**Product**
A folding, tethered four-rotor spray aircraft for washing roofs and façades. It is supplied without battery, hose and spray boom.

**Who needs it, and why**
- Makers of façade-cleaning systems fit it with their own pump, boom and battery.
- Their crews work from a van and need one person to set it up.

**Targets**
- 80 a year.
- Mass without battery: 5 kg at most.
- Payload: 7 kg of boom, filled hose and fittings.
- Full thrust: 70 N at each rotor, so that it holds its place in gusts.
- Transport case: 520 × 520 × 400 mm inside, battery and boom off.
- Flying, with rotors turning: within a 1.3 m square.
- Folded to ready in 3 minutes, without tools.
- Stands on a 10° slope with the battery on and the boom off. It stays on its feet when a hose pulls sideways at one foot with 15 N.
- A damaged arm is changed with hand tools, without soldering.

**Must fit**
- Battery: 12 cells, 44.4 V (50.4 V full), 200 × 90 × 130 mm, 4.25 kg, strapped on top.
- Boom: two 6 mm quick pins, 88 mm apart, each held at two places 124 mm apart. The pins need at least 180 mm above the ground.

**Environment and rules**
- Rain, drifting spray and daily handling by gloved hands.
- EU class C5: the operator can end the flight by a link that is independent of the flight controls.

**Cost and making**
- Works cost: €4,500 without battery. Tooling: €3,000 in all.
- The maker is a small machining and printing shop. It has no composite lay-up, and the tooling money doesn't buy moulds.

**Design reasoning**

**1. What the numbers ask for**

- Take-off mass is 4.5 + 4.25 + 7 = 15.75 kg, or 155 N. Four rotors at 70 N give 280 N, 1.8 times that. Loaded hover takes 39 N a rotor.
- Full thrust acts 287 mm outside the arm joint: 70 × 0.287 = 20 N m. This sizes the arm and its lock.
- At full thrust the boom pulls with 69 × 1.8, or about 125 N.

**2. Folding into the case**

Large rotors save power: at equal thrust the ideal power goes with 1/diameter, so 18 inch propellers would need 22% more than 22 inch ones. I take 22 inch (559 mm), with rotor axes 622 mm apart. About 60 mm stays between discs, and the tips span about 1,180 mm.

- Fixed arms would measure 622 + 84 = 706 mm over the motor pods. The case has 520.
- Arms that fold down would reach 287 + 42 = 329 mm below joints that lie only 246 mm above the ground.
- Arms that swing level round the body by 132° bring the pods within 466 mm. I choose these.

Each folded motor lies over the next arm's open lever. A straight tube would put both at one height, so the tube lifts the motor by 47 mm through an S-bend. A 559 mm propeller is longer than the case's sides too, so the blades fold back along the arm into a clip-on holder.

**3. The arm joint**

A screwed joint needs tools. A plug-in arm exposes its contacts to spray. I use a butt hinge with a toggle lever, and the harness runs through its middle.

- Block and root are milled from 7075-T6. A 6 mm stainless pin runs in two polymer bushes.
- Without help from the lock, the moment acts between the top of the meeting faces (15.5 mm up) and the lower bush (6 mm down): 20 / 0.0215 = 930 N. That is 26 MPa on a 6 × 6 mm bush and about 215 MPa of bending in the pin. The pin's end thread stops below that place.
- The lever goes 8.6° past dead centre and rests on a nylon collar. Its link is 0.45 mm longer than its room, and the lever's strap gives by that much. I estimate 540 N locked, 820 N at dead centre and 19 N at the tip to open it; all are to be tested.
- An eye bolt in a barrel nut sets the preload by half turns.
- A disc spring under the lower bush gives about 0.8 N m of friction, so a folded arm stays put.

**4. The arm tube**

Woven carbon would be lighter, but the shop can't lay it up. A 30 × 1 mm tube of 6061 sees 17 N m where it leaves the root: 17,000 / 639 = 27 MPa. It is bent soft, then solution-treated, quenched and aged to T6. The bends' outer fibre stretches by 15/65 = 23%, close to what the soft temper stands, so the first bends are checked for cracks, and need a wider radius if they show any.

**5. Rotor drive**

| | Needed | Given |
|---|---|---|
| Loaded hover | 0.95 N m at 5,000 rpm | 1.3 N m rated |
| Full thrust | 1.7 N m at 6,700 rpm | 2.2 N m peak |

- The needs are estimates from the blade. A nearly empty pack may sag to 3 V a cell, or 36 V. With a winding of 170 rpm/V, full thrust would take 6,700 / 170 = 39 V before losses. I take 210 rpm/V: 6,700 / 210 = 32 V, and 37 A through an estimated 0.08 Ω of winding, controller and leads add 3 V, which makes 35 V.
- The price is current: the slower winding would need 30 A for the same torque. Controllers and plugs stand 60 A. At full thrust the four rotors draw some 150 A from a nearly empty pack, all that the battery socket is rated for. The draw is to be measured, and a larger socket fitted if it is higher.
- A full pack could turn this winding too fast for the blades, so each controller's speed limit is set to 6,700 rpm.
- Direct drive needs no reducer. Stator and magnet ring are bought; base and cap are turned and milled here, so that the base's cooling windows and phase plug match the pod.
- Two sealed 8 × 16 × 5 bearings carry the shaft. The lower one takes the thrust on a shoulder.
- A 23 g blade, with its middle of mass some 105 mm out, pulls with about 1.2 kN. The 5 mm shoulder screw is held in both hub and top plate: 1,200 / (2 × 19.6) = 31 MPa. Bending between the two governs, at about 2,000 / 12.3 = 163 MPa, so the bought screw needs a stated strength, fatigue included.

**6. Body, battery and boom**

- Two 2 mm aluminium plates, 40 mm apart, are joined by the four hinge blocks. Dowels take the blocks' shear.
- Printed walls close the sides on foam tape. The lid has a gasket, and four 4 mm holes drain the floor.
- The pack stands on rubber pads and a lightened plate, under two straps.
- Two 6 mm rails hold the boom's pins 13 mm under the bottom plate.
- The satellite receiver and compass stand on a rear mast, 92 mm above the power board and its currents.

**7. Legs**

Bought 8 × 1 mm carbon tubes splay by 23° to a 280 mm square. A quarter of the take-off weight gives 39 × 82 = 3,200 N mm at the socket's mouth, or 93 MPa; a landing on one leg gives four times that, some 370 MPa before any impact, for which the tube's maker must confirm the strength. Each leg folds inward by hand on a knee. The knee lies inboard of the leg, so landing load presses its stop shut. A sprung hook holds the leg against inward pulls.

**8. Power, signals and stopping**

- A keyed socket feeds the power board. Each arm has one harness: two power wires and a pair of signals, with a latching plug. One arm also carries the radio's antenna lead.
- The flight controller's deck stands on four gel mounts: √(1,600 / 0.058) / 2π = 26 Hz. An empty hover turns the rotors at about 62 Hz.
- A stop button and a separate termination receiver lie in series. Either one cuts the arms' power.
- The motors' line has no fuse, since a blown one would drop the aircraft.

**Making, at 80 a year**

- Plates, deck, heat sinks and rails: laser-cut 6061. Rails are then tapped in their edges.
- Walls, lid, pods, holders, collars and feet: PA12, printed from powder. This takes no moulds, and lets one pod hold clamp, vents and controller bay.
- Hinge blocks, roots, levers, hubs and latches: milled 7075-T6, with 3.2 mm inside corners on the larger pieces. Leg brackets and sockets: milled 6061.
- Motor bases and caps, hinge pins, barrel nuts and shafts: turned.
- Bought: ready-made electronics, blades, bearings, carbon tubes, eye bolts, disc and wave springs, and screws. Power boards and latch springs are made to drawing.

**Assembly**

1. Fit standoffs and boom rails to the bottom plate, then hinge blocks, harness saddles and leg brackets.
2. Add walls, power board, controller deck and radios, then the legs.
3. Finish each arm on the bench with its harness inside. Lead the plug through the block, pin the arm, plug in, and fit and set the lock.
4. Fit top plate, battery socket, mast, lid, battery plate and receiver.
5. Fit the propellers and balance each rotor.

**Service**

To change an arm, peel off the receiver, take off battery plate and lid, slide out the battery socket, lift the top plate, cut one cable tie, pull the plug (on one arm the antenna lead's too) and the grommet, and draw the link pin and hinge pin.

**Check against the brief**

The model that follows still lacks the lever's catch and the antenna lead's plug. It isn't released until both are in.

| Target | Verdict |
|---|---|
| Mass, 5 kg | 4.5 kg by estimate; to be weighed |
| Case, 520 × 520 × 400 | Met: 466 × 466 × 356 |
| Flying square, 1.3 m | Met: about 1.18 m |
| 70 N a rotor | Not shown: takes 35 V by estimate, and a nearly empty pack gives 36 V. Thrust to be tested; if it falls short, the pack must be changed earlier. The tube's 27 MPa is far below its yield of 240 MPa; the hinge pin's 215 MPa is to be checked for fatigue |
| 7 kg payload | Hover torque is within the rating by estimate; to be tested |
| Battery and boom fit | Met: 200 × 90 mm pack on a 214 × 116 mm plate; 6.3 mm eyes, 88 and 124 mm apart |
| Boom pins, 180 mm up | Met: 211 mm |
| 10° slope | Met: 17°, even with all the mass at the pack's top |
| 15 N at a foot | Latch tooth at about 60 MPa; whole leg to be tested |
| Ready in 3 minutes | To be tested |
| Arm change | Power and signals unplug; the antenna lead in one arm needs a plug at the radio, which isn't in the model yet, and is to be tested |
| Rain, spray and gloved hands | To be tested |
| C5 stop | Independent link fitted; to be tested |
| €4,500 | Not costed; printed housings, bought motor cores and laser-cut plates serve it. A full costing comes before release |
| €3,000 tooling | Not costed; no piece needs a mould, but the tube's bending die and the fixtures must be priced |

**Trade-offs that I accept, except where a change is named**

- An opening arm meets its neighbour's motor, so the four are eased out by turns.
- The lever has no second catch; its past-centre position alone keeps it shut. Knocked open in flight, it could let the arm fold and the aircraft fall, so it must get a sprung catch that a gloved hand can open. That need is missed: the catch's hook, its spring and its room among the folded arms and motors have to be worked out. It adds a movement when the arms are folded away.
- The arm's first bending mode is estimated at 55 Hz, under the 62 to 83 Hz of hover. Each start runs through it, so balance matters. Control can also slow single rotors to it in flight. This stays open: the mode must be measured on a built arm, and the arm stiffened if rotors dwell there.
- The pack stands 73 mm above the receiver and hides part of the sky. Its end is 3 mm from the compass's housing. Reception and heading are to be measured at full current, and the mast must grow if they suffer.
- Four rotors leave no reserve if one fails. The aircraft then falls, so the operating instructions keep people out of a circle below it. Its radius is the flying height plus 10 m, or more where the rules ask for it. The flight controller is set to 5 m/s at most, and the instructions allow 10 m/s of wind. I reckon with a fall at 10 m/s sideways, since the rotors that still turn can push the aircraft before its power is cut. The margin is least from 6 m up: 1.1 s of fall give 11 m and the wind adds 0.4 m, against 16 m. The 4.6 m left cover under half a second of flight before the cut, so that delay must be measured and the radius raised to suit.

design.py (build123d, millimetres) builds the pieces and their assembly, and ends with product, the parts list, where each made piece names the folder of its shop programs. Its other words: bodies: what moves as one, the first standing still; joins: how the copies of a body hold; joints: a tree, each at 0 in the pose drawn; after: joints that move first; holds_by: the pair that keeps a setting, or hand, or load; lifted: off the floor for this move; stops: copies that meet at the end of a range; loops: pins that close a linkage; springs: their two ends; cables: drawn only; order: each copy with the way it comes from, and how far; show: about six seconds of the product at work; in_place: wound, tied or threaded where it sits; carries: the load of its use; yearly: how many are made in a year; spec: the ratings, loads, sizes and flows of such a product; turn: leaves its place by turning; drives: what moves each axis; tools: tool points with their payload; balances: it walks, flies, swims or balances. Part 1 of 3:

FILE: design.py
"""Tethered spray quadcopter, folded for transport, without battery and boom. The rear, with the mast, faces -y."""

import math

from build123d import *


CUTTER_R = 3.2  # inside corners of milled pieces
M3_CLEAR, M4_CLEAR = 3.4, 4.5
TAPPING_CLEAR, TAPPING_PILOT = 3.2, 2.3
GLUE_GAP, PRINT_GAP, LEAD_IN = 0.1, 0.3, 0.3  # play of a bonded seat, machined and printed
FORK_LEAD = 0.6  # bevel on the cheeks of a fork
CLINCH_HOLE = 4.2  # for self-clinching M3 nuts and standoffs
WAVE_GAP = 0.6  # room that a wave washer is squeezed into; the washers are drawn as flat rings
LOW = (Align.CENTER, Align.CENTER, Align.MIN)
HIGH = (Align.CENTER, Align.CENTER, Align.MAX)

# Body: two plates, four corner posts and four walls
BODY, CORNER = 210, 127  # across the sides; from the middle to a corner face
CLEARANCE, BODY_H = 220, 55
AXIS_Z, WALL_H = 246, 40  # height of the arm roots; room between the plates
PLATE_T = 2
FLOOR_Z, ROOF_Z = AXIS_Z - WALL_H / 2, AXIS_Z + WALL_H / 2
HATCH, HATCH_CORNER = 166, 88  # opening in the top plate
POST_SCREW, POST_THREAD = (120, 15.5), 12  # out along the diagonal and to each side; depth
POST_DOWEL, POST_DOWEL_SEAT, PEG_D = (120, 8), 6, 3  # dowels that aim each hinge block and take its shear
SPACER_AT, SPACER_D = (96, 15), 5.5  # hexagonal
DRAIN_AT, DRAIN_D = (94, 54), 4  # drain and vent the bay, between a wall's boss and the leg bracket
WALL_T, WALL_DEPTH, WALL_SCREW, WALL_BOSS_D = 2, 7, (40, 97), 9
RECESS_W, RECESS_H, RECESS_Z, RECESS_DEPTH = 78, 15, 236.5, 2
SEAL_Y, SEAL_W, SEAL_T, SEAL_ROOM = -102.3, 2.5, 1.5, 1  # foam tape in a groove round each wall
REAR_LIGHT, REAR_LIGHT_WAY = (60, 9), (7.5, 5.5)  # the way lets its plug through
LID_Z, LID_TOP = ROOF_Z + PLATE_T, CLEARANCE + BODY_H
LID_CORNER, LID_T = 115, 2
GASKET_LINE, GASKET_W, GASKET_T, GASKET_ROOM, GASKET_RIM = (178, 106), 3, 3, 2, 7  # inside the lid's screws
SOCKET_AT, SOCKET_BODY, SOCKET_FLANGE, SOCKET_DROP, SOCKET_SCREW_Y = (-74, 0), (14, 30, 24), (20, 50, 3), 14, 21.5  # battery socket
SOCKET_POLES, SOCKET_KEY = (8, 6), (5, 3)  # plus is the wider, and a keyway lies to one side
BUTTON_AT, BUTTON_D = (-74, -36), 12  # stop button
TRAY_W, TRAY_L, TRAY_NOSE, TRAY_LIFT, PAD_W, PAD_T = 116, 204, 10, 2, 14, 2  # battery plate
TRAY_WINDOW, TRAY_PITCH, PACK_STOP = 56, 64, (40, 3, 12)  # the stop keeps the pack 3 clear of the receiver's rim
STRAP_X, STRAP_Y, STRAP_W, STRAP_T = 53, 45, 20, 1.5
STRAP_ARCH = [(72, 7), (44, 29), (22, 29), (-10, 19)]  # slack loop above the lid; the strap's buckle and spare length are left off
RAIL_X, RAIL_L, RAIL_T, RAIL_H = 62, 108, 6, 6  # boom rails
RAIL_EYE_Y, RAIL_EYE_DROP, RAIL_EYE_R, RAIL_PIN_D = 44, 13, 8, 6.3
RAIL_SCREW_Y, RAIL_THREAD = 35, 12

# Mast and satellite receiver
MAST_D, MAST_WALL, MAST_L, MAST_LEAN = 16, 1, 74, 20
MAST_FOOT, MAST_SEAT, MAST_SOCKET_D = (0, -116.5, 267), 15, 20  # middle of the socket's mouth; its depth
MAST_PAD_W, MAST_GUSSET, MAST_WAY, MAST_DUCT = 24, (12, 8, 14), 13, (12, 9)  # way and duct let the receiver's plug through
MOUNT_D, MOUNT_T, MOUNT_Y = 42, 2.5, -132
RECEIVER_D, RECEIVER_H, RECEIVER_AT = 68, 12, (0, -126, 326)

# Electronics
BOARD, BOARD_CORNER, BOARD_T, STANDOFF_H = 116, 66, 1.6, 8
BOARD_Z = FLOOR_Z - PLATE_T + STANDOFF_H
BOARD_TOP = BOARD_Z + BOARD_T
BOARD_SCREW = 27
ARM_SOCKET_R, POWER_SOCKET, POWER_PLUG, PLUG_NOSE = 56, (18, 22, 10), (12, 22, 10), (9, 18, 7)  # two power and two signal pins
PLUG_LATCH, PLUG_BARB = (7, 6, 1), 0.5
SIGNAL_PITCH, SIGNAL_W, SIGNAL_H = 2, 4.5, 8  # JST PH
SIGNAL_WAYS = {"light": 2, "radio": 3, "termination": 4, "throttle": 5, "power": 6, "stop": 7}  # no plug fits another's header
BATTERY_PADS, BATTERY_HOLE = [(-46, 8), (-46, -8)], 4.5  # plus and minus, for 8 AWG
SOCKET_PIN, SOCKET_PIN_HOLE = (-3, 6.5), 2.7  # an arm socket's power pins
SIGNAL_AT = {"power": (17, 47), "throttle": (2.5, 47), "radio": (-9.5, 47), "termination": (51, 0), "light": (6, -51), "stop": (-9, -51)}
DAMPER_D, DAMPER_WAIST, DAMPER_H, DECK, DECK_T = 8, 6, 12, 64, 1.5  # gel mounts carry the deck's 58 g at 26 Hz, under half the rotors' speed
DECK_Z = BOARD_TOP + DAMPER_H
CONTROLLER, RADIO, TERMINATION = (39, 54, 17), (78, 26, 15), (22, 44, 12)
RADIO_AT, TERMINATION_AT = (0, 77), (84, 0)
STUB_AT, STUB_D, STUB_L, STUB_THREAD, STUB_SHANK = (29, 236), 9, 46, 6, 6  # the termination receiver's antenna, along the +x wall and up
SADDLE_AT, SADDLE_RISE, SADDLE_W, SADDLE_FOOT = (SPACER_AT[0], -1.5, 242.5), 20, 9, 4  # where the harness is tied down
TIE_W, TIE_T, TIE_DROP = 2.5, 1, 5

# Arm hinge: x runs out along the open arm from the faces that meet
HINGE_R, PIN_Y, FOLD = 152, 17.5, 132
POST_W, POST_T, POST_X = 42, 14, CORNER - HINGE_R
FLANGE_D, FLANGE_T, BARREL_D = 39, 6, 34
EAR_R, EAR_IN, EAR_OUT = 6.5, 10, 15.5
PASSAGE_W, PASSAGE_R = 28, 7
PIN_D, PIN_HEAD_D, PIN_HEAD_H, PIN_KEY, PIN_KEY_DEPTH = 6, 9, 1.8, 2.5, 2
PIN_PLAY, PIN_THREAD, PIN_THREAD_DEPTH = 0.03, 4, 8  # the pin is solid where the lower bush bends it
BUSH_D, BUSH_L, BUSH_FLANGE_D, BUSH_FLANGE_T = 7, 6, 11, 0.5
GROMMET_X, GROMMET_T, GROMMET_LIP, GROMMET_SQUEEZE = POST_X - POST_T, 4, 1, 0.5  # on a shoulder in the post's back
RUN, PRESS = 0.05, 0.02  # play of a running fit; interference of a pressed one
ROOT_D, ROOT_L, ROOT_END, ROOT_WAY = 33, 44, 8, (26, 20)  # the way lets the arm's plug through
TONGUE_R, TONGUE_X, TONGUE_H = 5.5, 10.5, EAR_IN - BUSH_FLANGE_T - RUN
DISC_SPRING, DISC_ROOM = (12, 6.2, 0.5, 0.85), 0.6  # under the lower bush; its 315 N keep the arm where it is put, by about 0.8 N m
TONGUE_LOW = EAR_IN - BUSH_FLANGE_T - DISC_ROOM
NOTCH = (7.5, 7)
ROOT_DOWEL_X, ROOT_DOWEL_L = 19, 6  # clocks the tube
# The tongue's flank meets the edge of the block's window when the arm is folded
WINDOW_X = (TONGUE_R + (POST_W / 2 - PIN_Y) * -math.cos(math.radians(FOLD))) / -math.sin(math.radians(FOLD))

# Toggle lock
LUG_H, LEVER_AT, LEVER_LUG_R = 15, (-2, -28.5), 5.5
NUT_AT, NUT_D, NUT_LUG_R, GUSSET_END, LINK_SLOT, LINK_SLOT_Y = (11, -30), 8, 6, (24, -19), 5.5, -19.5
NUT_HEAD_D, NUT_SLOT = 9.5, 1.2  # sunk head, slotted in line with the thread
CRANK, LEVER_L, LEVER_TAIL, PRELOAD = 72, 98, 9, 0.45
LEVER_BACK, LEVER_FACE, LEVER_RELIEF = -10.5, -6.5, -8.3
LEVER_NECK_R = 12  # blends the fork's cheeks into the strap's inner face
HEAD_H, HEAD_L, HEAD_CHAMFER, FORK_W, BOSS_R = 24, 25, 4.5, 15.4, 6.5
DOWEL_D, LINK_D, LINK_L, EYE_D, EYE_T = 5, 5, 65, 12, 6  # eye bolt to DIN 444
EYE_SLOT = EYE_T + 0.3
LEVER_FORKS = [(0, LEVER_LUG_R, FORK_W), (CRANK, BOSS_R, EYE_SLOT)]  # place, crest and gap
LINK_PIN_HEAD, LINK_PIN_L, CLIP_D, CLIP_GROOVE_D, CLIP_T = (8, 1), 17, 9, 4, 0.7  # headed pin and its clip to DIN 6799
COLLAR_D, COLLAR_X, COLLAR_L, COLLAR_RIM = 39, 61, 16, (2, 0.3)

# Arm tube: an S that lifts the motor over the next hinge
TUBE_D, TUBE_WALL = 30, 1
BEND_X, BEND_R, BEND_ANGLE, BEND_STRAIGHT, TUBE_END, DIHEDRAL = 64, 65, 31.5, 45, 67.5, 2
TUBE_HOLE = 3.1  # for the root's dowel and the pod's set screw

# Blade holder
HOLDER_X, HOLDER_T, CLIP_L, CLIP_WALL, CLIP_MOUTH = 26, 17, 28, 3, 21
JAW_T, JAW_LIP, JAW_FLARE, HOLDER_BLEND = 2, 3.5, 40, 1.5  # the lower jaw springs open under about 25 N
HOLDER_H, HOLDER_TOP_W, HOLDER_FOOT_W, HOLDER_BAR, HOLDER_LEG = 101, 80, 38, 12, 6.5
GRIP, GRIP_X, GRIP_SPRING = (15, 8, 2), 9, 0.8  # rubber pad that springs the clip open
POCKET_W, POCKET_H, POCKET_Z, POCKET_DEPTH = 66, 5, 94, 15.5

# Motor pod: z runs along the rotor axis from the tube's axis
POD_D, POD_TOP, POD_BOTTOM, POD_BAND, POD_FOOT_D = 84, 10, -11, (-4.5, 6), 71
POD_WALL, POD_BOSS_D, SLEEVE_D, POD_MOUTH_D, POD_THROAT = 2, 8, 5, 58, (32, 13)
CLAMP_D, CLAMP_X, TUBE_STOP, CLAMP_SLIT = 36, -86, -52, 2.5
KEEL_Z, KEEL_W, CLAMP_SCREW_X, CLAMP_SCREW_Z, CLAMP_SEAT = -24, 16, (-76, -60), -19.3, 6
CLAMP_WASHER, SET_SCREW_X = (7, 3.2, 0.5), -68  # the set screw clocks the pod and keeps it on the tube
WING, WING_PANEL = [(-63, 20), (-26, 32)], (16, 7, 0.4)
WING_ROOM = [(TUBE_STOP + 2, 22), (-28, 28)]
VENTS, VENT_ANGLE, VENT_Z, VENT_H = 16, 18, -7, 1.8
SINK_D, SINK_T, SINK_FLAT, MOTOR_SCREW_R = 65, 2, 26.5, 29
ESC_D, ESC_H = 48, 4
PHASE_NOSE_D, PHASE_SOCKET_D, PHASE_Z = 9, 11, (-4, 2, 14)  # the phase plug's tip, its socket's mouth and the plug's top
SHOE, FIN_X = (24, 24, 3.5), -3
LIGHT_X, LIGHT_CAP, LIGHT = 31.5, (7, 15, 5.5), (3, 9, 4)
FIN_L, FIN_LEAN, FIN_T, FIN_ARM = 124, 14.5, 9, 2
FIN_WIDTHS, FIN_SLEEVE, DIPOLE_W, DIPOLE_T, DIPOLE_TOP = (16, 10.5), 75, 7, 6, 25
FIN_RIB, FIN_SCREWS, FIN_SEAT = 4, [(-3.5, -4), (-3.5, -9)], 2.7
FIN_HOLE, FIN_NUT, FIN_POCKET = 2.4, (4, 1.6), 4.1  # M2

# Outrunner
BELL_D, BASE_D, BASE_TOP = 67, 66, 17
GROOVE_W, GROOVE_DEPTH, BASE_GROOVES, CAP_GROOVES = 1, 1.7, (12, 14.5), (38, 40)  # the base's grooves break into its windows, as vents
SPIGOT_D, SPIGOT_Z, STEM_D, STEM_TOP, STEM_BORE, STATOR_SEAT_D = 20, 8, 22, 37, 14, 25
BASE_WINDOW_R, BASE_WINDOW_W, BASE_WINDOW_ARC = 26, 12, 46
BEARING_D, BEARING_SEAT_D, BEARING_RING_D, BEARING_W, SHAFT_D = 16, 15.99, 10.6, 5, 8  # sealed 688 bearings
JOURNAL_D, DISTANCE_D, DISTANCE_BORE = 7.98, 10, 8.1  # cap and inner rings slide on; the thrust screw clamps them, with a tube between the rings
STATOR_D, STATOR_Z, STACK, SLOTS, YOKE_D, END_TURN = 60, 20, 15, 24, 39, 2.5
RING_Z, RING_TOP, IRON_D, MAGNET_D, POLES = 17.5, 37, 64.2, 60.8, 28
CAP_EDGE, CAP_BEVEL, CAP_CROWN, CAP_TOP, CAP_BOSS_D = 42, (5, 1.5), 43.8, 46.5, 26
CAP_SPIGOT_Z, CAP_ROOM_D, CAP_ROOF, CAP_NOSE_D = 35.5, 61, 39.5, 10.4
CAP_WINDOWS, CAP_WINDOW_R, CAP_WINDOW_W, CAP_WINDOW_ARC = 6, 22.5, 11, 20
SHAFT_HEAD_D, SHAFT_HEAD_H, THRUST_THREAD, THRUST_DEPTH = 12, 2, 5, 13
SHAFT_END = SPIGOT_Z + 0.5  # short of the bearing's face, so that the thrust washer bears on the ring
UPPER_SHOULDER = STEM_TOP - BEARING_W - 0.2  # stands clear of the upper bearing, so that the thrust screw doesn't load the balls

# Folding propeller, 22 x 8 inch
PROP_D, PIVOT_X, HUB_W, HUB_SCREW_X, HUB_HEAD_SEAT_D = 559, 22, 17, 9, 6.5
HUB_FOOT_Z, HUB_FOOT_D, HUB_SEAT_Z, HUB_LIP = 44, 11, 51, 1.5
BLADE_T, BLADE_PIN_D, BLADE_PIN_L, BLADE_HEAD_D, BLADE_SHANK = 6, 5, 12, 9, 11
BLADE_PILOT, BLADE_PLAY, SHOULDER_THREAD_L = 2, 0.15, 5  # the screw's shoulder in the hub; the root to its stop
BLADE_Z = HUB_SEAT_Z + 1 + BLADE_T / 2
HUB_TOP = BLADE_Z + BLADE_T / 2 + WAVE_GAP
HUB_PLATE_T, HUB_RIB_W = 3.5, 12
HEAD_SEAT_Z = HUB_SEAT_Z - BLADE_PILOT + BLADE_PIN_L
# Span; leading and trailing edge across; their heights; thickness
BLADE_ROWS = [(9, -8, 8, 0, 0, 5), (20, -9.5, 20, 0.5, -6, 5), (32, -12, 26, 1, -10, 4.5), (55, -15, 27, 1.2, -10, 3.6), (85, -15, 26, 1.5, -8, 3), (125, -13, 23, 1.5, -6.4, 2.6),
              (170, -10, 18, 1.5, -3.2, 2.2), (215, -6, 13, 1.2, -1.4, 1.7), (243, -3, 10, 1, -0.4, 1.2), (PROP_D / 2 - PIVOT_X, 2, 8, 1, 0.6, 0.7)]
BLADE_HOOK = (16, 24, 16)  # the round cut behind the root: its middle and radius

# Legs
LEG_D, LEG_WALL, LEG_L, SPLAY, LEG_FOLD = 8, 1, 224, 23, 100
KNEE_AT, KNEE_SKEW = (97, 2, 211), -2.5  # skewed so that opposite legs pass each other
BRACKET_T, BRACKET_IN, CLEVIS_W, CLEVIS_SLOT, CLEVIS_R, KNEE_STOP, NECK_X = 4, 87, 16, 9, 6, 5.5, (-11, 15)
KNEE_PIN_D, KNEE_HEAD_D, HEEL_X, LEG_OFFSET, LEG_SEAT, LEG_MOUTH, LEG_SOCKET_R = 4, 7, -7, 12, -5, -19, 5.6
KNEE_SPRING, KNEE_PLAY = (9, 4.3, 0.5), 0.2  # wave washers, sunk in the tongue, keep a folded leg up
LEG_EYE_AT, LEG_EYE_R, LEG_EYE_HOLE, LEG_EYE_GAP, LEG_LIP = (22, -14), 3.3, 3.2, 9, -7
FOOT_PAD, FOOT_PAD_R, FOOT_SOCKET_D, FOOT_MOUTH_D, FOOT_SOCKET_L, FOOT_RIB = (19, 22, 4.5), 8, 12.5, 10.4, 13, 2
HOSE_EYE, HOSE_EYE_BAR, HOSE_EYE_W = [LEG_EYE_AT, (31, -36), (18, -34)], 3, 6

# Leg latch: a hook in the bracket's nose that snaps under the socket's lip. The load runs through its pin, and draws it shut
LATCH_AT, LATCH_R, LATCH_T, LATCH_TAIL, LATCH_SWING = (18, 7.4), 2.8, 5, (14, 2.2), 22
LATCH_PIN_D, LATCH_SLOT_X, LATCH_ROOF, LATCH_HEEL = 2.5, (11, 22.5), 11, (14.5, 17)
TOOTH_X, TOOTH_H, TOOTH_GAP, TOOTH_ROOT_R = (19, 22, 24), (0.7, 3), 0.3, 1.1  # tip, crest and root, out from the knee and square to the leg
SPRING_AT, SPRING_D, SPRING_WIRE, SPRING_FITTED, SPRING_FREE = (26, 0, 4), 3, 0.3, 8, 11

HARNESS_D, HARNESS_Y, COAX_D, COAX_AT = 7, -3, 1.2, (2.5, -2.5)  # in a braided sleeve; the 47 mm that go round the folded hinge lie slack in the tube when the arm is open


def sin(degrees):
    return math.sin(math.radians(degrees))


def cos(degrees):
    return math.cos(math.radians(degrees))


def polar(r, degrees, about=(0, 0)):
    return about[0] + r * cos(degrees), about[1] + r * sin(degrees)


def turned(p, degrees):
    return p[0] * cos(degrees) - p[1] * sin(degrees), p[0] * sin(degrees) + p[1] * cos(degrees)


def bearing_of(a, b):
    return math.degrees(math.atan2(b[1] - a[1], b[0] - a[0]))


def paired(p):
    """A point and its mirror image, to either side of the x axis."""
    return [(p[0], p[1]), (p[0], -p[1])]


def at_corners(p):
    return [turned(q, 45 + 90 * k) for k in range(4) for q in paired(p)]


# Locked, the lever's boss lies on the collar, 8.6 degrees past dead centre. The link is PRELOAD longer than its room, and the lever's strap gives:
# 540 N clamp the joint, 820 N pass dead centre, and 19 N at the lever's tip open it.
# Setting: draw the link pin and turn the eye bolt by half turns, until the lever first resists with its boss 28 to 34 mm off the collar
LOCKED = math.degrees(math.asin((-LEVER_AT[1] - BOSS_R - COLLAR_D / 2) / CRANK))
LINK = math.dist(polar(CRANK, LOCKED, LEVER_AT), NUT_AT) + PRELOAD


def nut_at(fold):
    x, y = turned((NUT_AT[0], NUT_AT[1] - PIN_Y), fold)
    return x, y + PIN_Y


def toggle(fold):
    """The directions of lever and link, with the arm folded by that angle."""
    nut = nut_at(fold)
    reach = math.dist(LEVER_AT, nut)
    lever = bearing_of(LEVER_AT, nut) - math.degrees(math.acos((CRANK**2 + reach**2 - LINK**2) / (2 * CRANK * reach)))
    return lever, bearing_of(polar(CRANK, lever, LEVER_AT), nut)


LEVER_OPEN, LINK_OPEN = toggle(FOLD)
WALL_SCREWS = [turned((side * WALL_SCREW[0], -WALL_SCREW[1]), 90 * k) for k in range(4) for side in (-1, 1)]
TRAY_SCREWS = WALL_SCREWS[0:2] + WALL_SCREWS[4:6]
BOARD_SCREWS = [turned((BOARD_SCREW, BOARD_SCREW), 90 * k) for k in range(4)]
RAIL_SCREWS = paired((-RAIL_X, RAIL_SCREW_Y)) + paired((RAIL_X, RAIL_SCREW_Y))
SOCKET_SCREWS = paired((SOCKET_AT[0], SOCKET_SCREW_Y))
MOTOR_SCREWS = [polar(MOTOR_SCREW_R, 45 + 90 * k) for k in range(4)]
PHASE_AT = polar(BASE_WINDOW_R, 90 - BASE_WINDOW_ARC / 2)  # in the round end of a window
DRAINS = [turned(DRAIN_AT, 90 * k) for k in range(4)]
KNEE = Pos(KNEE_AT) * Rot(0, 0, KNEE_SKEW)
BRACKET_HOLES = [turned((x - KNEE_AT[0], y - KNEE_AT[1]), -KNEE_SKEW) for x, y in paired(POST_SCREW) + paired(SPACER_AT) + paired(POST_DOWEL)]
BRACKET_DOWELS = BRACKET_HOLES[4:]
BRACKET_SCREWS = [(BRACKET_HOLES[:2], M4_CLEAR, 8.96), (BRACKET_HOLES[2:4], M3_CLEAR, 6.72)]  # places, hole, and the head of ISO 10642
MAST = Pos(MAST_FOOT) * Rot(MAST_LEAN, 0, 0)


# ---------------------------------------------------------------- shared sketches

def octagon(across, corner, radius=3):
    with BuildSketch() as outline:
        Rectangle(across, across)
        Rectangle(2 * corner, 2 * corner, rotation=45, mode=Mode.INTERSECT)
        fillet(outline.vertices(), radius)
    return outline.sketch


def inside_corners(sketch):
    """The corners that a cutter can't reach into."""
    face = sketch.faces()[0]
    return [v for v in sketch.vertices() if sum(face.is_inside((*polar(0.05, 5 + 15 * k, (v.X, v.Y)), 0)) for k in range(24)) > 13]


def rims(part, d, axis=Axis.Z):
    """The first and the last rim of a bore."""
    circles = [e for e in part.edges().filter_by(GeomType.CIRCLE).sort_by(axis) if abs(2 * e.radius - d) < 0.001]
    return [circles[0], circles[-1]]


def barrel_section(d, height, left, right):
    """A round barrel with a bar (reach, height) to either side, rounded for the cutter where they meet."""
    with BuildSketch() as outline:
        Circle(d / 2)
        Rectangle(d, height, mode=Mode.INTERSECT)
        for bar, align in ((left, Align.MAX), (right, Align.MIN)):
            if bar:
                Rectangle(*bar, align=(align, Align.CENTER))
        fillet(inside_corners(outline.sketch_local), CUTTER_R)
    return outline.sketch


def half_section(*points):
    """Half of a round piece's section, as (radius, height)."""
    with BuildSketch(Plane.XZ) as outline:
        Polygon(*points, align=None)
    return outline.sketch


def kidney(r, width, arc):
    with BuildSketch() as outline:
        SlotArc(Edge.make_three_point_arc(*((*polar(r, a), 0) for a in (-arc / 2, 0, arc / 2))), width)
    return outline.sketch


def tangent_point(p, centre, r, side):
    """Where a line from p touches a circle."""
    return polar(r, bearing_of(centre, p) + side * math.degrees(math.acos(r / math.dist(p, centre))), centre)


def fork_bevel(gap, length):
    """The lead-in of a fork whose cheeks stand up to z = 0, with the gap across y."""
    with BuildPart() as bevel:
        with BuildSketch(Plane.YZ):
            Polygon((-gap / 2, -FORK_LEAD), (gap / 2, -FORK_LEAD), (gap / 2 + 2 * FORK_LEAD, FORK_LEAD), (-gap / 2 - 2 * FORK_LEAD, FORK_LEAD), align=None)
        extrude(amount=length / 2, both=True)
    return bevel.part


# ---------------------------------------------------------------- body

def make_bottom_plate():
    with BuildPart() as plate:
        with BuildSketch():
            add(octagon(BODY, CORNER))
            for places, d in ((at_corners(POST_SCREW), M4_CLEAR), (at_corners(SPACER_AT) + RAIL_SCREWS, M3_CLEAR), (WALL_SCREWS, TAPPING_CLEAR), (BOARD_SCREWS, CLINCH_HOLE),
                              (at_corners(POST_DOWEL), PEG_D + RUN), (DRAINS, DRAIN_D)):
                with Locations(*places):
                    Circle(d / 2, mode=Mode.SUBTRACT)
        extrude(amount=PLATE_T)
    return plate.part


def make_top_plate():
    with BuildPart() as plate:
        with BuildSketch():
            add(octagon(BODY, CORNER))
            add(octagon(HATCH, HATCH_CORNER, 10), mode=Mode.SUBTRACT)
            with Locations(SOCKET_AT):  # two fingers for the battery socket, which slides out between them with its leads
                RectangleRounded(SOCKET_FLANGE[0] + 6, SOCKET_FLANGE[1] + 4, 3)
                with Locations((-SOCKET_BODY[0] / 2 - PRINT_GAP, 0)):
                    RectangleRounded(2 * SOCKET_BODY[0], SOCKET_BODY[1] + 2 * PRINT_GAP, 1, align=(Align.MIN, Align.CENTER), mode=Mode.SUBTRACT)
            for places, d in ((at_corners(POST_SCREW), M4_CLEAR), (at_corners(SPACER_AT) + WALL_SCREWS, M3_CLEAR), (SOCKET_SCREWS, CLINCH_HOLE), (at_corners(POST_DOWEL), PEG_D + RUN)):
                with Locations(*places):
                    Circle(d / 2, mode=Mode.SUBTRACT)
        extrude(amount=PLATE_T)
    return plate.part


def wall_prism(end=0.0, edge=0.0):
    """The outside of the wall on the -y side, with mitred ends between two posts; grown at its ends, and at its upper and lower edge."""
    face, half = -BODY / 2, BODY / 2 - (POST_W / 2 + PRINT_GAP - end) * math.sqrt(2)
    with BuildPart() as prism:
        with BuildSketch(Plane.XY.offset(-edge)):
            Polygon((-half, face), (half, face), (half - WALL_DEPTH, face + WALL_DEPTH), (WALL_DEPTH - half, face + WALL_DEPTH), align=None)
        extrude(amount=WALL_H + 2 * edge)
    return prism.part


def make_wall_seal(width=SEAL_W):
    """Runs right round a wall, against both plates and both posts; a little wider, it is its own groove."""
    with BuildPart() as seal:
        add(wall_prism(PRINT_GAP + SEAL_T - SEAL_ROOM, SEAL_T - SEAL_ROOM))
        add(wall_prism(PRINT_GAP - SEAL_ROOM, -SEAL_ROOM), mode=Mode.SUBTRACT)
        with Locations((0, SEAL_Y, WALL_H / 2)):
            Box(BODY, width, 2 * WALL_H, mode=Mode.INTERSECT)
    return seal.part


def make_side_wall():
    with BuildPart() as wall:
        add(wall_prism())
        inside = wall.part.bounding_box().size.X - 2 * (WALL_DEPTH + WALL_T)
        with Locations((0, WALL_T - BODY / 2, WALL_H / 2)):
            Box(inside, WALL_DEPTH, WALL_H - 2 * WALL_T, align=(Align.CENTER, Align.MIN, Align.CENTER), mode=Mode.SUBTRACT)
        with BuildSketch():  # screw bosses
            with Locations(*WALL_SCREWS[:2]):
                Circle(WALL_BOSS_D / 2)
                Rectangle(WALL_BOSS_D, BODY / 2 - WALL_SCREW[1] - 1, align=(Align.CENTER, Align.MAX))
        extrude(amount=WALL_H)
        with Locations(*WALL_SCREWS[:2]):
            Cylinder(TAPPING_PILOT / 2, 10, align=LOW, mode=Mode.SUBTRACT)
            with Locations((0, 0, WALL_H)):
                Cylinder(2, 10, align=HIGH, mode=Mode.SUBTRACT)
        add(make_wall_seal(SEAL_W + 0.5), mode=Mode.SUBTRACT)
    return wall.part


def make_antenna_wall():
    with BuildPart() as wall:
        add(make_side_wall())
        with BuildSketch(Plane.XZ.offset(BODY / 2)), Locations((STUB_AT[0], STUB_AT[1] - FLOOR_Z)):
            Circle((STUB_THREAD + PRINT_GAP) / 2)
        extrude(amount=-WALL_T, mode=Mode.SUBTRACT)
    return wall.part


def mast_duct(mast, floor):
    """From the mast's seat into the body, shut to the outside."""
    seat = mast.offset(-MAST_SEAT)
    with BuildPart() as duct:
        with BuildSketch(seat):
            Circle(MAST_WAY / 2)
        extrude(amount=-MAST_SEAT)
        split(bisect_by=Plane.XY.offset(floor))
        with Locations((0, seat.origin.Y, floor)):
            Box(MAST_DUCT[0], MAST_SOCKET_D, MAST_DUCT[1], align=(Align.CENTER, Align.MIN, Align.MIN))
    return duct.part


def make_rear_wall():
    """A side wall with the recess of the rear light and the mast's socket."""
    face = Plane.XZ.offset(BODY / 2).shift_origin((0, -BODY / 2, RECESS_Z - FLOOR_Z))
    mast = Plane(Pos(0, 0, -FLOOR_Z) * MAST)
    chin = RECESS_Z + RECESS_H / 2 - FLOOR_Z
    with BuildPart() as wall:
        with BuildSketch(mast):
            Circle(MAST_SOCKET_D / 2)
        extrude(amount=-2 * MAST_SEAT)
        split(bisect_by=Plane.XY.offset(chin))
        add(make_side_wall())
        with Locations((0, -BODY / 2, WALL_H)):  # a pillar and a gusset lead the mast's load into both plates
            Box(MAST_PAD_W, WALL_DEPTH, WALL_H, align=(Align.CENTER, Align.MIN, Align.MAX))
            Box(*MAST_GUSSET, align=(Align.CENTER, Align.MAX, Align.MAX))
        with BuildSketch(face):
            RectangleRounded(RECESS_W + 2 * WALL_T, RECESS_H + 2 * WALL_T, 6)
        extrude(amount=-RECESS_DEPTH - WALL_T)
        with BuildSketch(face):
            RectangleRounded(RECESS_W, RECESS_H, 4)
        extrude(amount=-RECESS_DEPTH, mode=Mode.SUBTRACT)
        with BuildSketch(face):
            RectangleRounded(*REAR_LIGHT_WAY, 1)
        extrude(amount=-10, mode=Mode.SUBTRACT)
        with BuildSketch(mast):
            Circle((MAST_D + PRINT_GAP) / 2)
        extrude(amount=-MAST_SEAT, mode=Mode.SUBTRACT)
        chamfer(rims(wall, MAST_D + PRINT_GAP)[1], 2 * LEAD_IN)
        add(mast_duct(mast, chin + WALL_T), mode=Mode.SUBTRACT)
        add(make_wall_seal(SEAL_W + 0.5), mode=Mode.SUBTRACT)
    return wall.part


def gasket_ring(width):
    across, corner = GASKET_LINE
    with BuildSketch() as ring:
        add(octagon(across + width, corner + width / 2, 8 + width / 2))
        add(octagon(across - width, corner - width / 2, 8 - width / 2), mode=Mode.SUBTRACT)
    return ring.sketch


def make_gasket():
    with BuildPart() as gasket:
        extrude(gasket_ring(GASKET_W), GASKET_T)
    return gasket.part


def make_socket_gasket():
    with BuildPart() as gasket:
        with BuildSketch():
            RectangleRounded(SOCKET_BODY[0] + 2 * GASKET_W, SOCKET_BODY[1] + 2 * GASKET_W, GASKET_W + 1)
            RectangleRounded(*SOCKET_BODY[:2], 1, mode=Mode.SUBTRACT)
        extrude(amount=GASKET_T)
    return gasket.part


def make_lid():
    """Keeps rain and spray out of the hatch."""
    height = LID_TOP - LID_Z
    with BuildPart() as lid:
        extrude(octagon(BODY, LID_CORNER), height)
        chamfer(lid.faces().sort_by(Axis.Z)[-1].edges(), 1.5)
        extrude(octagon(BODY - 2 * LID_T, LID_CORNER - LID_T), height - LID_T, mode=Mode.SUBTRACT)
        extrude(gasket_ring(GASKET_RIM), height - LID_T)
        with Locations(*WALL_SCREWS):
            Cylinder(WALL_BOSS_D / 2 + 0.5, height - 1, align=LOW)
        with Locations((0, 0, height - LID_T)):  # ribs
            with GridLocations(2 * WALL_SCREW[0], 0, 2, 1):
                Box(LID_T, GASKET_LINE[0], 2.5, align=HIGH)
            with GridLocations(0, 2 * STRAP_Y, 1, 2):
                Box(GASKET_LINE[0], LID_T, 2.5, align=HIGH)
        with Locations((0, 0, height)):  # seats of the battery plate, which leave room for the straps
            with Locations(*TRAY_SCREWS):
                Cylinder(WALL_BOSS_D / 2, TRAY_LIFT, align=LOW)
            Box(TRAY_W - 10, 6, TRAY_LIFT, align=LOW)
        with Locations((0, PRINT_GAP - TRAY_PITCH - TRAY_WINDOW / 2, height)):  # the pack's stop stands through the plate's rear window, whose edge backs it
            Box(*PACK_STOP, align=(Align.CENTER, Align.MIN, Align.MIN))
        extrude(gasket_ring(GASKET_W + 1), GASKET_ROOM, mode=Mode.SUBTRACT)
        with BuildSketch():
            with Locations(*WALL_SCREWS):
                Circle(M3_CLEAR / 2)
            with Locations(BUTTON_AT):
                Circle((BUTTON_D + PRINT_GAP) / 2)
            with Locations(SOCKET_AT):
                RectangleRounded(SOCKET_BODY[0] + 1, SOCKET_BODY[1] + 1, 1.5)
        extrude(amount=height + TRAY_LIFT, mode=Mode.SUBTRACT)
    return lid.part


def make_battery_plate():
    with BuildPart() as plate:
        with BuildSketch():
            with Locations((0, TRAY_NOSE / 2)):
                RectangleRounded(TRAY_W, TRAY_L + TRAY_NOSE, 6)
            with GridLocations(0, TRAY_PITCH, 1, 3):  # lightening
                RectangleRounded(2 * WALL_SCREW[0] - PAD_W + 2, TRAY_WINDOW, 8, mode=Mode.SUBTRACT)
            with GridLocations(2 * STRAP_X, 2 * STRAP_Y, 2, 2):
                RectangleRounded(STRAP_T + 0.5, STRAP_W + 1, 0.7, mode=Mode.SUBTRACT)
            with Locations(*TRAY_SCREWS):
                Circle(M3_CLEAR / 2, mode=Mode.SUBTRACT)
        extrude(amount=PLATE_T)
    return plate.part


def make_battery_pad():
    with BuildPart() as pad:
        with BuildSketch():
            RectangleRounded(PAD_W, TRAY_L - 24, 3)
        extrude(amount=PAD_T)
    return pad.part


def make_battery_strap():
    """Runs under the battery plate and stands in a slack loop above it."""
    with BuildPart() as strap:
        with BuildSketch(Plane.XZ) as band:
            x = STRAP_X + STRAP_T / 2
            Polygon((-x, 0), (x, 0), (x, 6), *STRAP_ARCH, (-x, 8), align=None)
            fillet(band.vertices(), 2)
            offset(band.sketch_local, -STRAP_T, mode=Mode.SUBTRACT)
        extrude(amount=STRAP_W / 2, both=True)
    return strap.part


def make_boom_rail():
    """Lies along y under the belly; the boom hangs on two quick pins through its eyes."""
    with BuildPart() as rail:
        with BuildSketch(Plane.XZ) as side:
            Rectangle(RAIL_L, RAIL_H, align=(Align.CENTER, Align.MAX))
            for way in (-1, 1):
                x, z = way * RAIL_EYE_Y, -RAIL_EYE_DROP - RAIL_EYE_R
                Polygon(*[(way * RAIL_L / 2, 0), (x - way * 20, 0), (x - way * 20, -RAIL_H), (x - way * 7, z), (x + way * 7, z), (way * RAIL_L / 2, z + 4)][::way], align=None)
            fillet(inside_corners(side.sketch_local), CUTTER_R)
            with GridLocations(2 * RAIL_EYE_Y, 0, 2, 1), Locations((0, -RAIL_EYE_DROP)):
                Circle(RAIL_PIN_D / 2, mode=Mode.SUBTRACT)
        extrude(amount=RAIL_T / 2, both=True)
        with GridLocations(2 * RAIL_SCREW_Y, 0, 2, 1):
            Cylinder(1.5, RAIL_THREAD, align=HIGH, mode=Mode.SUBTRACT)
    return rail.part


def make_receiver_mount():
    """Flares from the mast's top to a level seat; z = 0 is the seat, and x = y = 0 the middle of the body."""
    mast = Plane(Pos(0, 0, -RECEIVER_AT[2]) * MAST).offset(MAST_L - MAST_SEAT)
    seat = Plane.XY.offset(-MOUNT_T)
    neck = mast.offset(-MAST_SEAT)
    with BuildPart() as mount:
        with BuildSketch(neck):
            Circle(MAST_SOCKET_D / 2)
        with BuildSketch(neck.offset(MAST_SEAT / 2)):
            Circle(MAST_SOCKET_D / 2 + 0.5)
        with BuildSketch(seat):
            with Locations((0, mast.origin.Y - 1)):
                Ellipse(MAST_SOCKET_D / 2 + 2.5, MAST_SOCKET_D / 2 + 4)
        loft()
        with BuildSketch(seat):
            with Locations((0, MOUNT_Y)):
                Circle(MOUNT_D / 2)
        extrude(amount=MOUNT_T)
        with BuildSketch(mast):
            Circle((MAST_D + PRINT_GAP) / 2)
        extrude(amount=-MAST_SEAT - 1, mode=Mode.SUBTRACT)
        with BuildSketch(mast):
            Circle(MAST_WAY / 2)
        extrude(amount=12, mode=Mode.SUBTRACT)
        with Locations((3, mast.origin.Y - 13, -MOUNT_T)):  # blind recess at the back
            Box(5, 8, 7, align=HIGH, mode=Mode.SUBTRACT)
    return mount.part


def make_power_board():
    with BuildPart() as board:
        with BuildSketch():
            Rectangle(BOARD, BOARD)
            Rectangle(2 * BOARD_CORNER, 2 * BOARD_CORNER, rotation=45, mode=Mode.INTERSECT)
            with Locations(*BOARD_SCREWS):
                Circle(1.6, mode=Mode.SUBTRACT)
            with Locations(*BATTERY_PADS):
                Circle(BATTERY_HOLE / 2, mode=Mode.SUBTRACT)
            with Locations(*at_corners((ARM_SOCKET_R + SOCKET_PIN[0], SOCKET_PIN[1]))):
                Circle(SOCKET_PIN_HOLE / 2, mode=Mode.SUBTRACT)
        extrude(amount=BOARD_T)
    return board.part


def make_controller_deck():
    with BuildPart() as deck:
        with BuildSketch():
            RectangleRounded(DECK, DECK, 5)
            RectangleRounded(22, 34, 5, mode=Mode.SUBTRACT)
            with Locations(*BOARD_SCREWS):
                Circle(M3_CLEAR / 2, mode=Mode.SUBTRACT)
        extrude(amount=DECK_T)
    return deck.part


def tie_loop(thick):
    """Round the harness, whose axis is the origin, and the bar under it."""
    with BuildSketch(Plane.YZ) as loop, Locations((0, 0.5 - TIE_DROP / 2)):
        SlotCenterToCenter(TIE_DROP, HARNESS_D + 2 * thick, rotation=90)
        SlotCenterToCenter(TIE_DROP, HARNESS_D, rotation=90, mode=Mode.SUBTRACT)
    return loop.sketch


def make_harness_saddle():
    """Bonded to the floor, it holds two spacers upright and against turning; the harness is tied into its cradle, so no pull reaches the plug."""
    cradle = Pos(0, SADDLE_AT[1], SADDLE_AT[2] - FLOOR_Z)
    with BuildPart() as saddle:
        with BuildSketch():
            SlotCenterToCenter(2 * SPACER_AT[1], SADDLE_W, rotation=90)
            with Locations(*paired((0, SPACER_AT[1]))):
                RegularPolygon((SPACER_D + PRINT_GAP) / 2, 6, major_radius=False, mode=Mode.SUBTRACT)
        extrude(amount=SADDLE_FOOT)
        with Locations((0, SADDLE_AT[1])):
            Box(SADDLE_W - 2, HARNESS_D + 1, cradle.position.Z - 2, align=LOW)
        with Locations(cradle):
            Cylinder(HARNESS_D / 2, 2 * SADDLE_W, rotation=(0, 90 - SADDLE_RISE, 0), mode=Mode.SUBTRACT)
        extrude(cradle * tie_loop(TIE_T + 0.5), TIE_W / 2 + PRINT_GAP, both=True, mode=Mode.SUBTRACT)
    return saddle.part


# ---------------------------------------------------------------- hinge and lock

def grommet_outline(squeeze=0.0):
    more = GROMMET_LIP + squeeze
    with BuildSketch() as outline:
        RectangleRounded(PASSAGE_W + 2 * more, 2 * (EAR_IN + more), PASSAGE_R + more)
    return outline.sketch


def make_hinge_block():
    lug, ears = (LEVER_LUG_R - LEVER_AT[1] + 1, LUG_H), (PIN_Y + EAR_R + 1, 2 * EAR_OUT)
    with BuildPart() as block:
        with BuildSketch(Plane.YZ.offset(POST_X)):
            Rectangle(POST_W, WALL_H)
        extrude(amount=-POST_T)
        extrude(Plane.YZ.offset(POST_X) * barrel_section(FLANGE_D, WALL_H, lug, ears), FLANGE_T)
        extrude(Plane.YZ.offset(POST_X) * barrel_section(BARREL_D, 2 * EAR_OUT, lug, ears), EAR_R + 1 - POST_X)
        with BuildSketch() as plan:
            Rectangle(POST_T - POST_X, POST_W, align=(Align.MAX, Align.CENTER))
            with Locations((0, PIN_Y)):
                Circle(EAR_R)
            with Locations(LEVER_AT):
                Circle(LEVER_LUG_R)
            back = LEVER_AT[0] - LEVER_LUG_R
            Polygon((back, -POST_W / 2), (back, LEVER_AT[1]), LEVER_AT, tangent_point((0, -POST_W / 2), LEVER_AT, LEVER_LUG_R, -1), (0, -POST_W / 2), align=None)
            fillet(inside_corners(plan.sketch_local), CUTTER_R)
        extrude(amount=WALL_H, both=True, mode=Mode.INTERSECT)
        with BuildSketch(Plane.YZ):
            RectangleRounded(PASSAGE_W, 2 * EAR_IN, PASSAGE_R)
        extrude(amount=POST_T - POST_X, both=True, mode=Mode.SUBTRACT)
        extrude(Plane.YZ.offset(GROMMET_X) * grommet_outline(), GROMMET_T, mode=Mode.SUBTRACT)
        with Locations((WINDOW_X, 0, 0)):
            Box(30, 30, 2 * EAR_IN, align=(Align.MIN, Align.MIN, Align.CENTER), mode=Mode.SUBTRACT)
        with Locations(Plane.YZ.offset(EAR_R)), Locations((PIN_Y, 0)):
            add(fork_bevel(2 * EAR_IN, 2 * EAR_R), mode=Mode.SUBTRACT)
        with Locations((0, PIN_Y)):
            Cylinder(PIN_D / 2, WALL_H, mode=Mode.SUBTRACT)
        with Locations(LEVER_AT):
            Cylinder((DOWEL_D - PRESS) / 2, WALL_H, mode=Mode.SUBTRACT)
        for end in (Plane.XY.offset(WALL_H / 2), Plane.XY.reverse().offset(WALL_H / 2)):
            with Locations(end), Locations((-HINGE_R, 0)):
                with Locations(*paired(POST_SCREW)):
                    Hole(2, POST_THREAD)
                with Locations(*paired(POST_DOWEL)):
                    CounterSinkHole((PEG_D - PRESS) / 2, PEG_D / 2 + LEAD_IN, POST_DOWEL_SEAT + 1, 90)
        chamfer(rims(block, DOWEL_D - PRESS) + rims(block, PIN_D), LEAD_IN)
    return block.part


def make_arm_root():
    lug, tongue = (NUT_LUG_R - NUT_AT[1] + 1, LUG_H), (PIN_Y + TONGUE_R + 1, 2 * TONGUE_H)
    front = NUT_AT[0] - NUT_LUG_R
    with BuildPart() as root:
        with BuildSketch(Plane.YZ):
            Circle(ROOT_D / 2)
        extrude(amount=ROOT_L)
        extrude(Plane.YZ.offset(front) * barrel_section(ROOT_D, ROOT_D + 1, lug, None), GUSSET_END[0] - front)
        extrude(Plane.YZ.offset(TONGUE_X) * barrel_section(ROOT_D, ROOT_D + 1, None, tongue), -TONGUE_X - TONGUE_R - 1)
        with BuildSketch() as plan:
            Rectangle(ROOT_L, -2 * GUSSET_END[1], align=(Align.MIN, Align.CENTER))
            with Locations((0, PIN_Y)):
                Circle(TONGUE_R)
                Rectangle(TONGUE_X, 2 * TONGUE_R, align=(Align.MIN, Align.CENTER))
            fillet([v for v in inside_corners(plan.sketch_local) if v.X < 1], CUTTER_R)
            with Locations(NUT_AT):
                Circle(NUT_LUG_R)
            Polygon((front, GUSSET_END[1]), (front, NUT_AT[1]), NUT_AT, tangent_point(GUSSET_END, NUT_AT, NUT_LUG_R, -1), GUSSET_END, align=None)
        extrude(amount=ROOT_D, both=True, mode=Mode.INTERSECT)
        with BuildSketch(Plane.XY.offset(TONGUE_H), Plane.XY.offset(-TONGUE_LOW - 10)):  # room for the block's ears
            with Locations(NOTCH):
                RectangleRounded(20, 20, CUTTER_R, align=(Align.MAX, Align.MIN))
        extrude(amount=10, mode=Mode.SUBTRACT)
        with BuildSketch(Plane.YZ.offset(ROOT_END)):
            Circle((TUBE_D + GLUE_GAP) / 2)
        extrude(amount=ROOT_L, mode=Mode.SUBTRACT)
        with BuildSketch(Plane.YZ):
            SlotOverall(*ROOT_WAY, rotation=90)
        extrude(amount=ROOT_END, both=True, mode=Mode.SUBTRACT)
        with Locations((0, LINK_SLOT_Y, 0)):
            Box(2 * ROOT_L, 20, LINK_SLOT, align=(Align.CENTER, Align.MAX, Align.CENTER), mode=Mode.SUBTRACT)
        with Locations((0, PIN_Y)):
            Cylinder(BUSH_D / 2, ROOT_D, mode=Mode.SUBTRACT)
        with Locations((*NUT_AT, LUG_H / 2)):
            CounterSinkHole(NUT_D / 2, (NUT_HEAD_D + RUN) / 2, LUG_H, 90)
        with BuildSketch(Plane.XZ.offset(-LINK_SLOT_Y)), Locations((ROOT_DOWEL_X, 0)):
            Circle((PEG_D - PRESS) / 2)
        extrude(amount=-ROOT_DOWEL_L, mode=Mode.SUBTRACT)
        chamfer(rims(root, BUSH_D) + rims(root, NUT_D)[:1] + rims(root, TUBE_D + GLUE_GAP, Axis.X)[1:], LEAD_IN)
    return root.part


def make_hinge_pin():
    """Turned from cold-drawn bar. It runs down through both ears and both bushes; a screw in its end keeps it there."""
    r, head, end = (PIN_D - PIN_PLAY) / 2, PIN_HEAD_D / 2, -2 * EAR_OUT
    with BuildPart() as pin:
        revolve(half_section((0, end), (r - LEAD_IN, end), (r, end + LEAD_IN), (r, 0), (head, 0), (head, PIN_HEAD_H - 0.8), (head - 0.8, PIN_HEAD_H),
                             (PIN_KEY / 2 - 0.05, PIN_HEAD_H), (PIN_KEY / 2 - 0.05, PIN_HEAD_H - PIN_KEY_DEPTH), (0, PIN_HEAD_H - PIN_KEY_DEPTH - 0.45)))
        with BuildSketch(Plane.XY.offset(PIN_HEAD_H)):
            RegularPolygon(PIN_KEY / 2, 6, major_radius=False)
        extrude(amount=-PIN_KEY_DEPTH, mode=Mode.SUBTRACT)
        with Locations((0, 0, end)):
            Cylinder(PIN_THREAD / 2, PIN_THREAD_DEPTH, align=LOW, mode=Mode.SUBTRACT)
    return pin.part


def make_grommet():
    """Shuts the block's passage from inside the body. Its slit takes the harness in, and closes on it as the grommet is pushed home."""
    with BuildPart() as grommet:
        with BuildSketch(Plane.YZ):
            add(grommet_outline(GROMMET_SQUEEZE))
            with Locations((HARNESS_Y, 0)):
                Circle((HARNESS_D - GROMMET_SQUEEZE) / 2, mode=Mode.SUBTRACT)
                Rectangle(PASSAGE_W, COAX_D, rotation=bearing_of((HARNESS_Y, 0), COAX_AT), align=(Align.MIN, Align.CENTER), mode=Mode.SUBTRACT)
        extrude(amount=GROMMET_T)
    return grommet.part

def make_lever():
    neck = HEAD_L + HEAD_CHAMFER
    with BuildPart() as lever:
        with BuildSketch() as plan:
            Polygon((-LEVER_TAIL, LEVER_BACK), (LEVER_L, LEVER_BACK), (LEVER_L, LEVER_FACE), (neck, LEVER_FACE), (HEAD_L - 3, 0), tangent_point((HEAD_L - 3, 0), (0, 0), LEVER_LUG_R, 1), (0, 0),
                    tangent_point((-LEVER_TAIL, LEVER_FACE), (0, 0), LEVER_LUG_R, -1), (-LEVER_TAIL, LEVER_FACE), align=None)
            Circle(LEVER_LUG_R)
            with Locations((CRANK, 0)):
                Circle(BOSS_R)
                Rectangle(2 * BOSS_R, -LEVER_BACK, align=(Align.CENTER, Align.MAX))
            fillet(plan.vertices().sort_by_distance((neck, LEVER_FACE))[0], LEVER_NECK_R)
            fillet(inside_corners(plan.sketch_local), CUTTER_R)
        extrude(amount=HEAD_H / 2, both=True)
        with BuildSketch(Plane.XZ) as side:
            top = [(LEVER_L, LUG_H / 2), (neck, LUG_H / 2), (HEAD_L, HEAD_H / 2), (HEAD_CHAMFER - LEVER_TAIL, HEAD_H / 2), (-LEVER_TAIL, LUG_H / 2)]
            Polygon(*top, *[(x, -z) for x, z in top[::-1]], align=None)
            fillet([v for v in side.vertices() if v.X < LEVER_L], CUTTER_R)
        extrude(amount=20, both=True, mode=Mode.INTERSECT)
        with BuildSketch(Plane.XZ.offset(-LEVER_RELIEF)), Locations((HEAD_L, 0)):
            RectangleRounded(2 * HEAD_L, FORK_W, CUTTER_R, align=(Align.MAX, Align.CENTER))
        extrude(amount=-20, mode=Mode.SUBTRACT)
        with Locations((0, LEVER_FACE, 0)):
            Box(2 * LEVER_L, 20, EYE_SLOT, align=(Align.CENTER, Align.MIN, Align.CENTER), mode=Mode.SUBTRACT)
        for x, crest, gap in LEVER_FORKS:
            with Locations(Pos(x, crest) * Rot(-90, 0, 0)):
                add(fork_bevel(gap, 2 * crest), mode=Mode.SUBTRACT)
        Cylinder((DOWEL_D + RUN) / 2, HEAD_H, mode=Mode.SUBTRACT)
        with Locations((CRANK, 0)):
            Cylinder(DOWEL_D / 2, HEAD_H, mode=Mode.SUBTRACT)
        chamfer(rims(lever, DOWEL_D + RUN) + rims(lever, DOWEL_D), LEAD_IN)
    return lever.part


def make_barrel_nut():
    r, head, end = (NUT_D - RUN) / 2, NUT_HEAD_D / 2, LUG_H / 2
    with BuildPart() as nut:
        revolve(half_section((0, -end), (r - 0.4, -end), (r, 0.4 - end), (r, end + r - head), (head, end), (0, end)))
        with Locations((0, 0, end)):
            Box(2 * NUT_D, NUT_SLOT, NUT_SLOT, align=HIGH, mode=Mode.SUBTRACT)
        Cylinder(LINK_D / 2, NUT_D, rotation=(0, 90, 0), mode=Mode.SUBTRACT)
    return nut.part


# ---------------------------------------------------------------- arm

def tube_path():
    first, second = (BEND_R * math.tan(math.radians(a / 2)) for a in (BEND_ANGLE, BEND_ANGLE - DIHEDRAL))
    low = (BEND_X + first, 0)
    high = polar(first + BEND_STRAIGHT + second, BEND_ANGLE, low)
    with BuildLine(Plane.XZ) as path:
        FilletPolyline((ROOT_END, 0), low, high, polar(second + TUBE_END, DIHEDRAL, high), radius=BEND_R)
    return Wire(path.edges())


TUBE_PATH = tube_path()
POD = Pos(TUBE_PATH @ 1) * Rot(0, -DIHEDRAL, 0) * Pos(-TUBE_STOP, 0, 0)
TUBE_HOLES = [Pos(ROOT_DOWEL_X, 0) * Rot(90, 0, 0), POD * Pos(SET_SCREW_X, 0)]


def make_arm_tube():
    with BuildPart() as tube:
        with BuildSketch(Plane.YZ.offset(ROOT_END)):
            Circle(TUBE_D / 2)
            Circle(TUBE_D / 2 - TUBE_WALL, mode=Mode.SUBTRACT)
        sweep(path=TUBE_PATH)
        with Locations(*TUBE_HOLES):
            Cylinder(TUBE_HOLE / 2, TUBE_D, align=LOW, mode=Mode.SUBTRACT)
    return tube.part


def make_collar():
    """The lever's bumper; its bore opens toward the bend."""
    with BuildPart() as collar:
        with BuildSketch(Plane.YZ.offset(COLLAR_X)):
            Circle(COLLAR_D / 2 - COLLAR_RIM[1])
        extrude(amount=COLLAR_L)
        fillet(collar.edges().filter_by(GeomType.CIRCLE), 1)
        with BuildSketch(Plane.YZ.offset(COLLAR_X + COLLAR_RIM[0])):
            Circle(COLLAR_D / 2)
        extrude(amount=COLLAR_L - 2 * COLLAR_RIM[0])
        with BuildSketch(Plane.YZ.offset(COLLAR_X)):
            Circle((TUBE_D + PRINT_GAP) / 2)
        extrude(amount=COLLAR_L, mode=Mode.SUBTRACT)
        for x, lift in ((BEND_X + 1, 0), (COLLAR_X + COLLAR_L, 1.5)):
            with BuildSketch(Plane.YZ.offset(x)):
                with Locations((0, lift)):
                    Circle((TUBE_D + GLUE_GAP) / 2 + lift / 5)
        loft(mode=Mode.SUBTRACT)
    return collar.part


def make_blade_holder():
    """A loop that clips on the arm root and takes the tips of the folded blades in a pocket."""
    slope, bore = (HOLDER_TOP_W - HOLDER_FOOT_W) / 2 / (HOLDER_H - CLIP_MOUTH / 2), (ROOT_D + PRINT_GAP) / 2
    lip = (-math.sqrt((bore + JAW_T / 2)**2 - ((CLIP_MOUTH + JAW_T) / 2)**2), -(CLIP_MOUTH + JAW_T) / 2)

    def trapezium(inset, top):
        half = lambda z: HOLDER_FOOT_W / 2 + slope * (z - CLIP_MOUTH / 2) - inset
        return [(-half(CLIP_MOUTH / 2), CLIP_MOUTH / 2), (half(CLIP_MOUTH / 2), CLIP_MOUTH / 2), (half(top), top), (-half(top), top)]

    with BuildPart() as holder:
        with BuildSketch(Plane.YZ) as loop:
            Polygon(*trapezium(0, HOLDER_H), align=None)
            Polygon(*trapezium(HOLDER_LEG, HOLDER_H - HOLDER_BAR), align=None, mode=Mode.SUBTRACT)
            fillet([v for v in loop.vertices() if v.Y > HOLDER_H / 2], 6)
            Circle(ROOT_D / 2 + CLIP_WALL)
            fillet([v for v in loop.vertices() if v.Y > CLIP_MOUTH / 2 + 1 and abs(v.X) < ROOT_D / 2], 2)
        extrude(amount=HOLDER_T)
        fillet([e for end in holder.faces().filter_by(Axis.X) for e in end.outer_wire().edges() if e.center().Z > HOLDER_H / 2], HOLDER_BLEND)
        with BuildSketch(Plane.YZ):
            Circle(ROOT_D / 2 + CLIP_WALL)
        extrude(amount=CLIP_L)
        with BuildSketch(Plane.YZ) as round_the_jaw:
            with Locations((0, CLIP_MOUTH / 2)):
                Rectangle(2 * ROOT_D, ROOT_D, align=(Align.CENTER, Align.MAX))
            Circle(bore + JAW_T, mode=Mode.SUBTRACT)
            fillet([v for v in round_the_jaw.vertices() if 0 < v.X < bore + JAW_T and v.Y > 0], HOLDER_BLEND)
            Circle(bore)
            Polygon((0, CLIP_MOUTH / 2), (-ROOT_D, CLIP_MOUTH / 2), polar(ROOT_D / 2, 180 + JAW_FLARE, lip), lip, (0, lip[1]), align=None)
        extrude(amount=CLIP_L, mode=Mode.SUBTRACT)
        with BuildSketch(Plane.YZ), Locations(polar(JAW_LIP / 2, 180 + JAW_FLARE, lip)):
            SlotCenterToCenter(JAW_LIP, JAW_T - 0.1, rotation=JAW_FLARE)
        extrude(amount=CLIP_L)
        with Locations((GRIP_X, 0, ROOT_D / 2 - GRIP_SPRING + GRIP[2])):
            Box(GRIP[0] + PRINT_GAP, GRIP[1] + PRINT_GAP, CLIP_WALL, align=HIGH, mode=Mode.SUBTRACT)
        with BuildSketch(Plane.YZ.offset(HOLDER_T)):
            with Locations((0, POCKET_Z)):
                RectangleRounded(POCKET_W, POCKET_H, 1.5)
        extrude(amount=-POCKET_DEPTH, mode=Mode.SUBTRACT)
    return holder.part


def make_holder_pad():
    with BuildPart() as pad:
        with BuildSketch():
            RectangleRounded(*GRIP[:2], 1)
        extrude(amount=GRIP[2])
    return pad.part


def cooling_windows():
    """In the pod's deck and the motor's base alike; the phase plug stands in one."""
    with BuildSketch() as windows:
        for k in range(4):
            add(kidney(BASE_WINDOW_R, BASE_WINDOW_W, BASE_WINDOW_ARC), rotation=90 * k)
    return windows.sketch
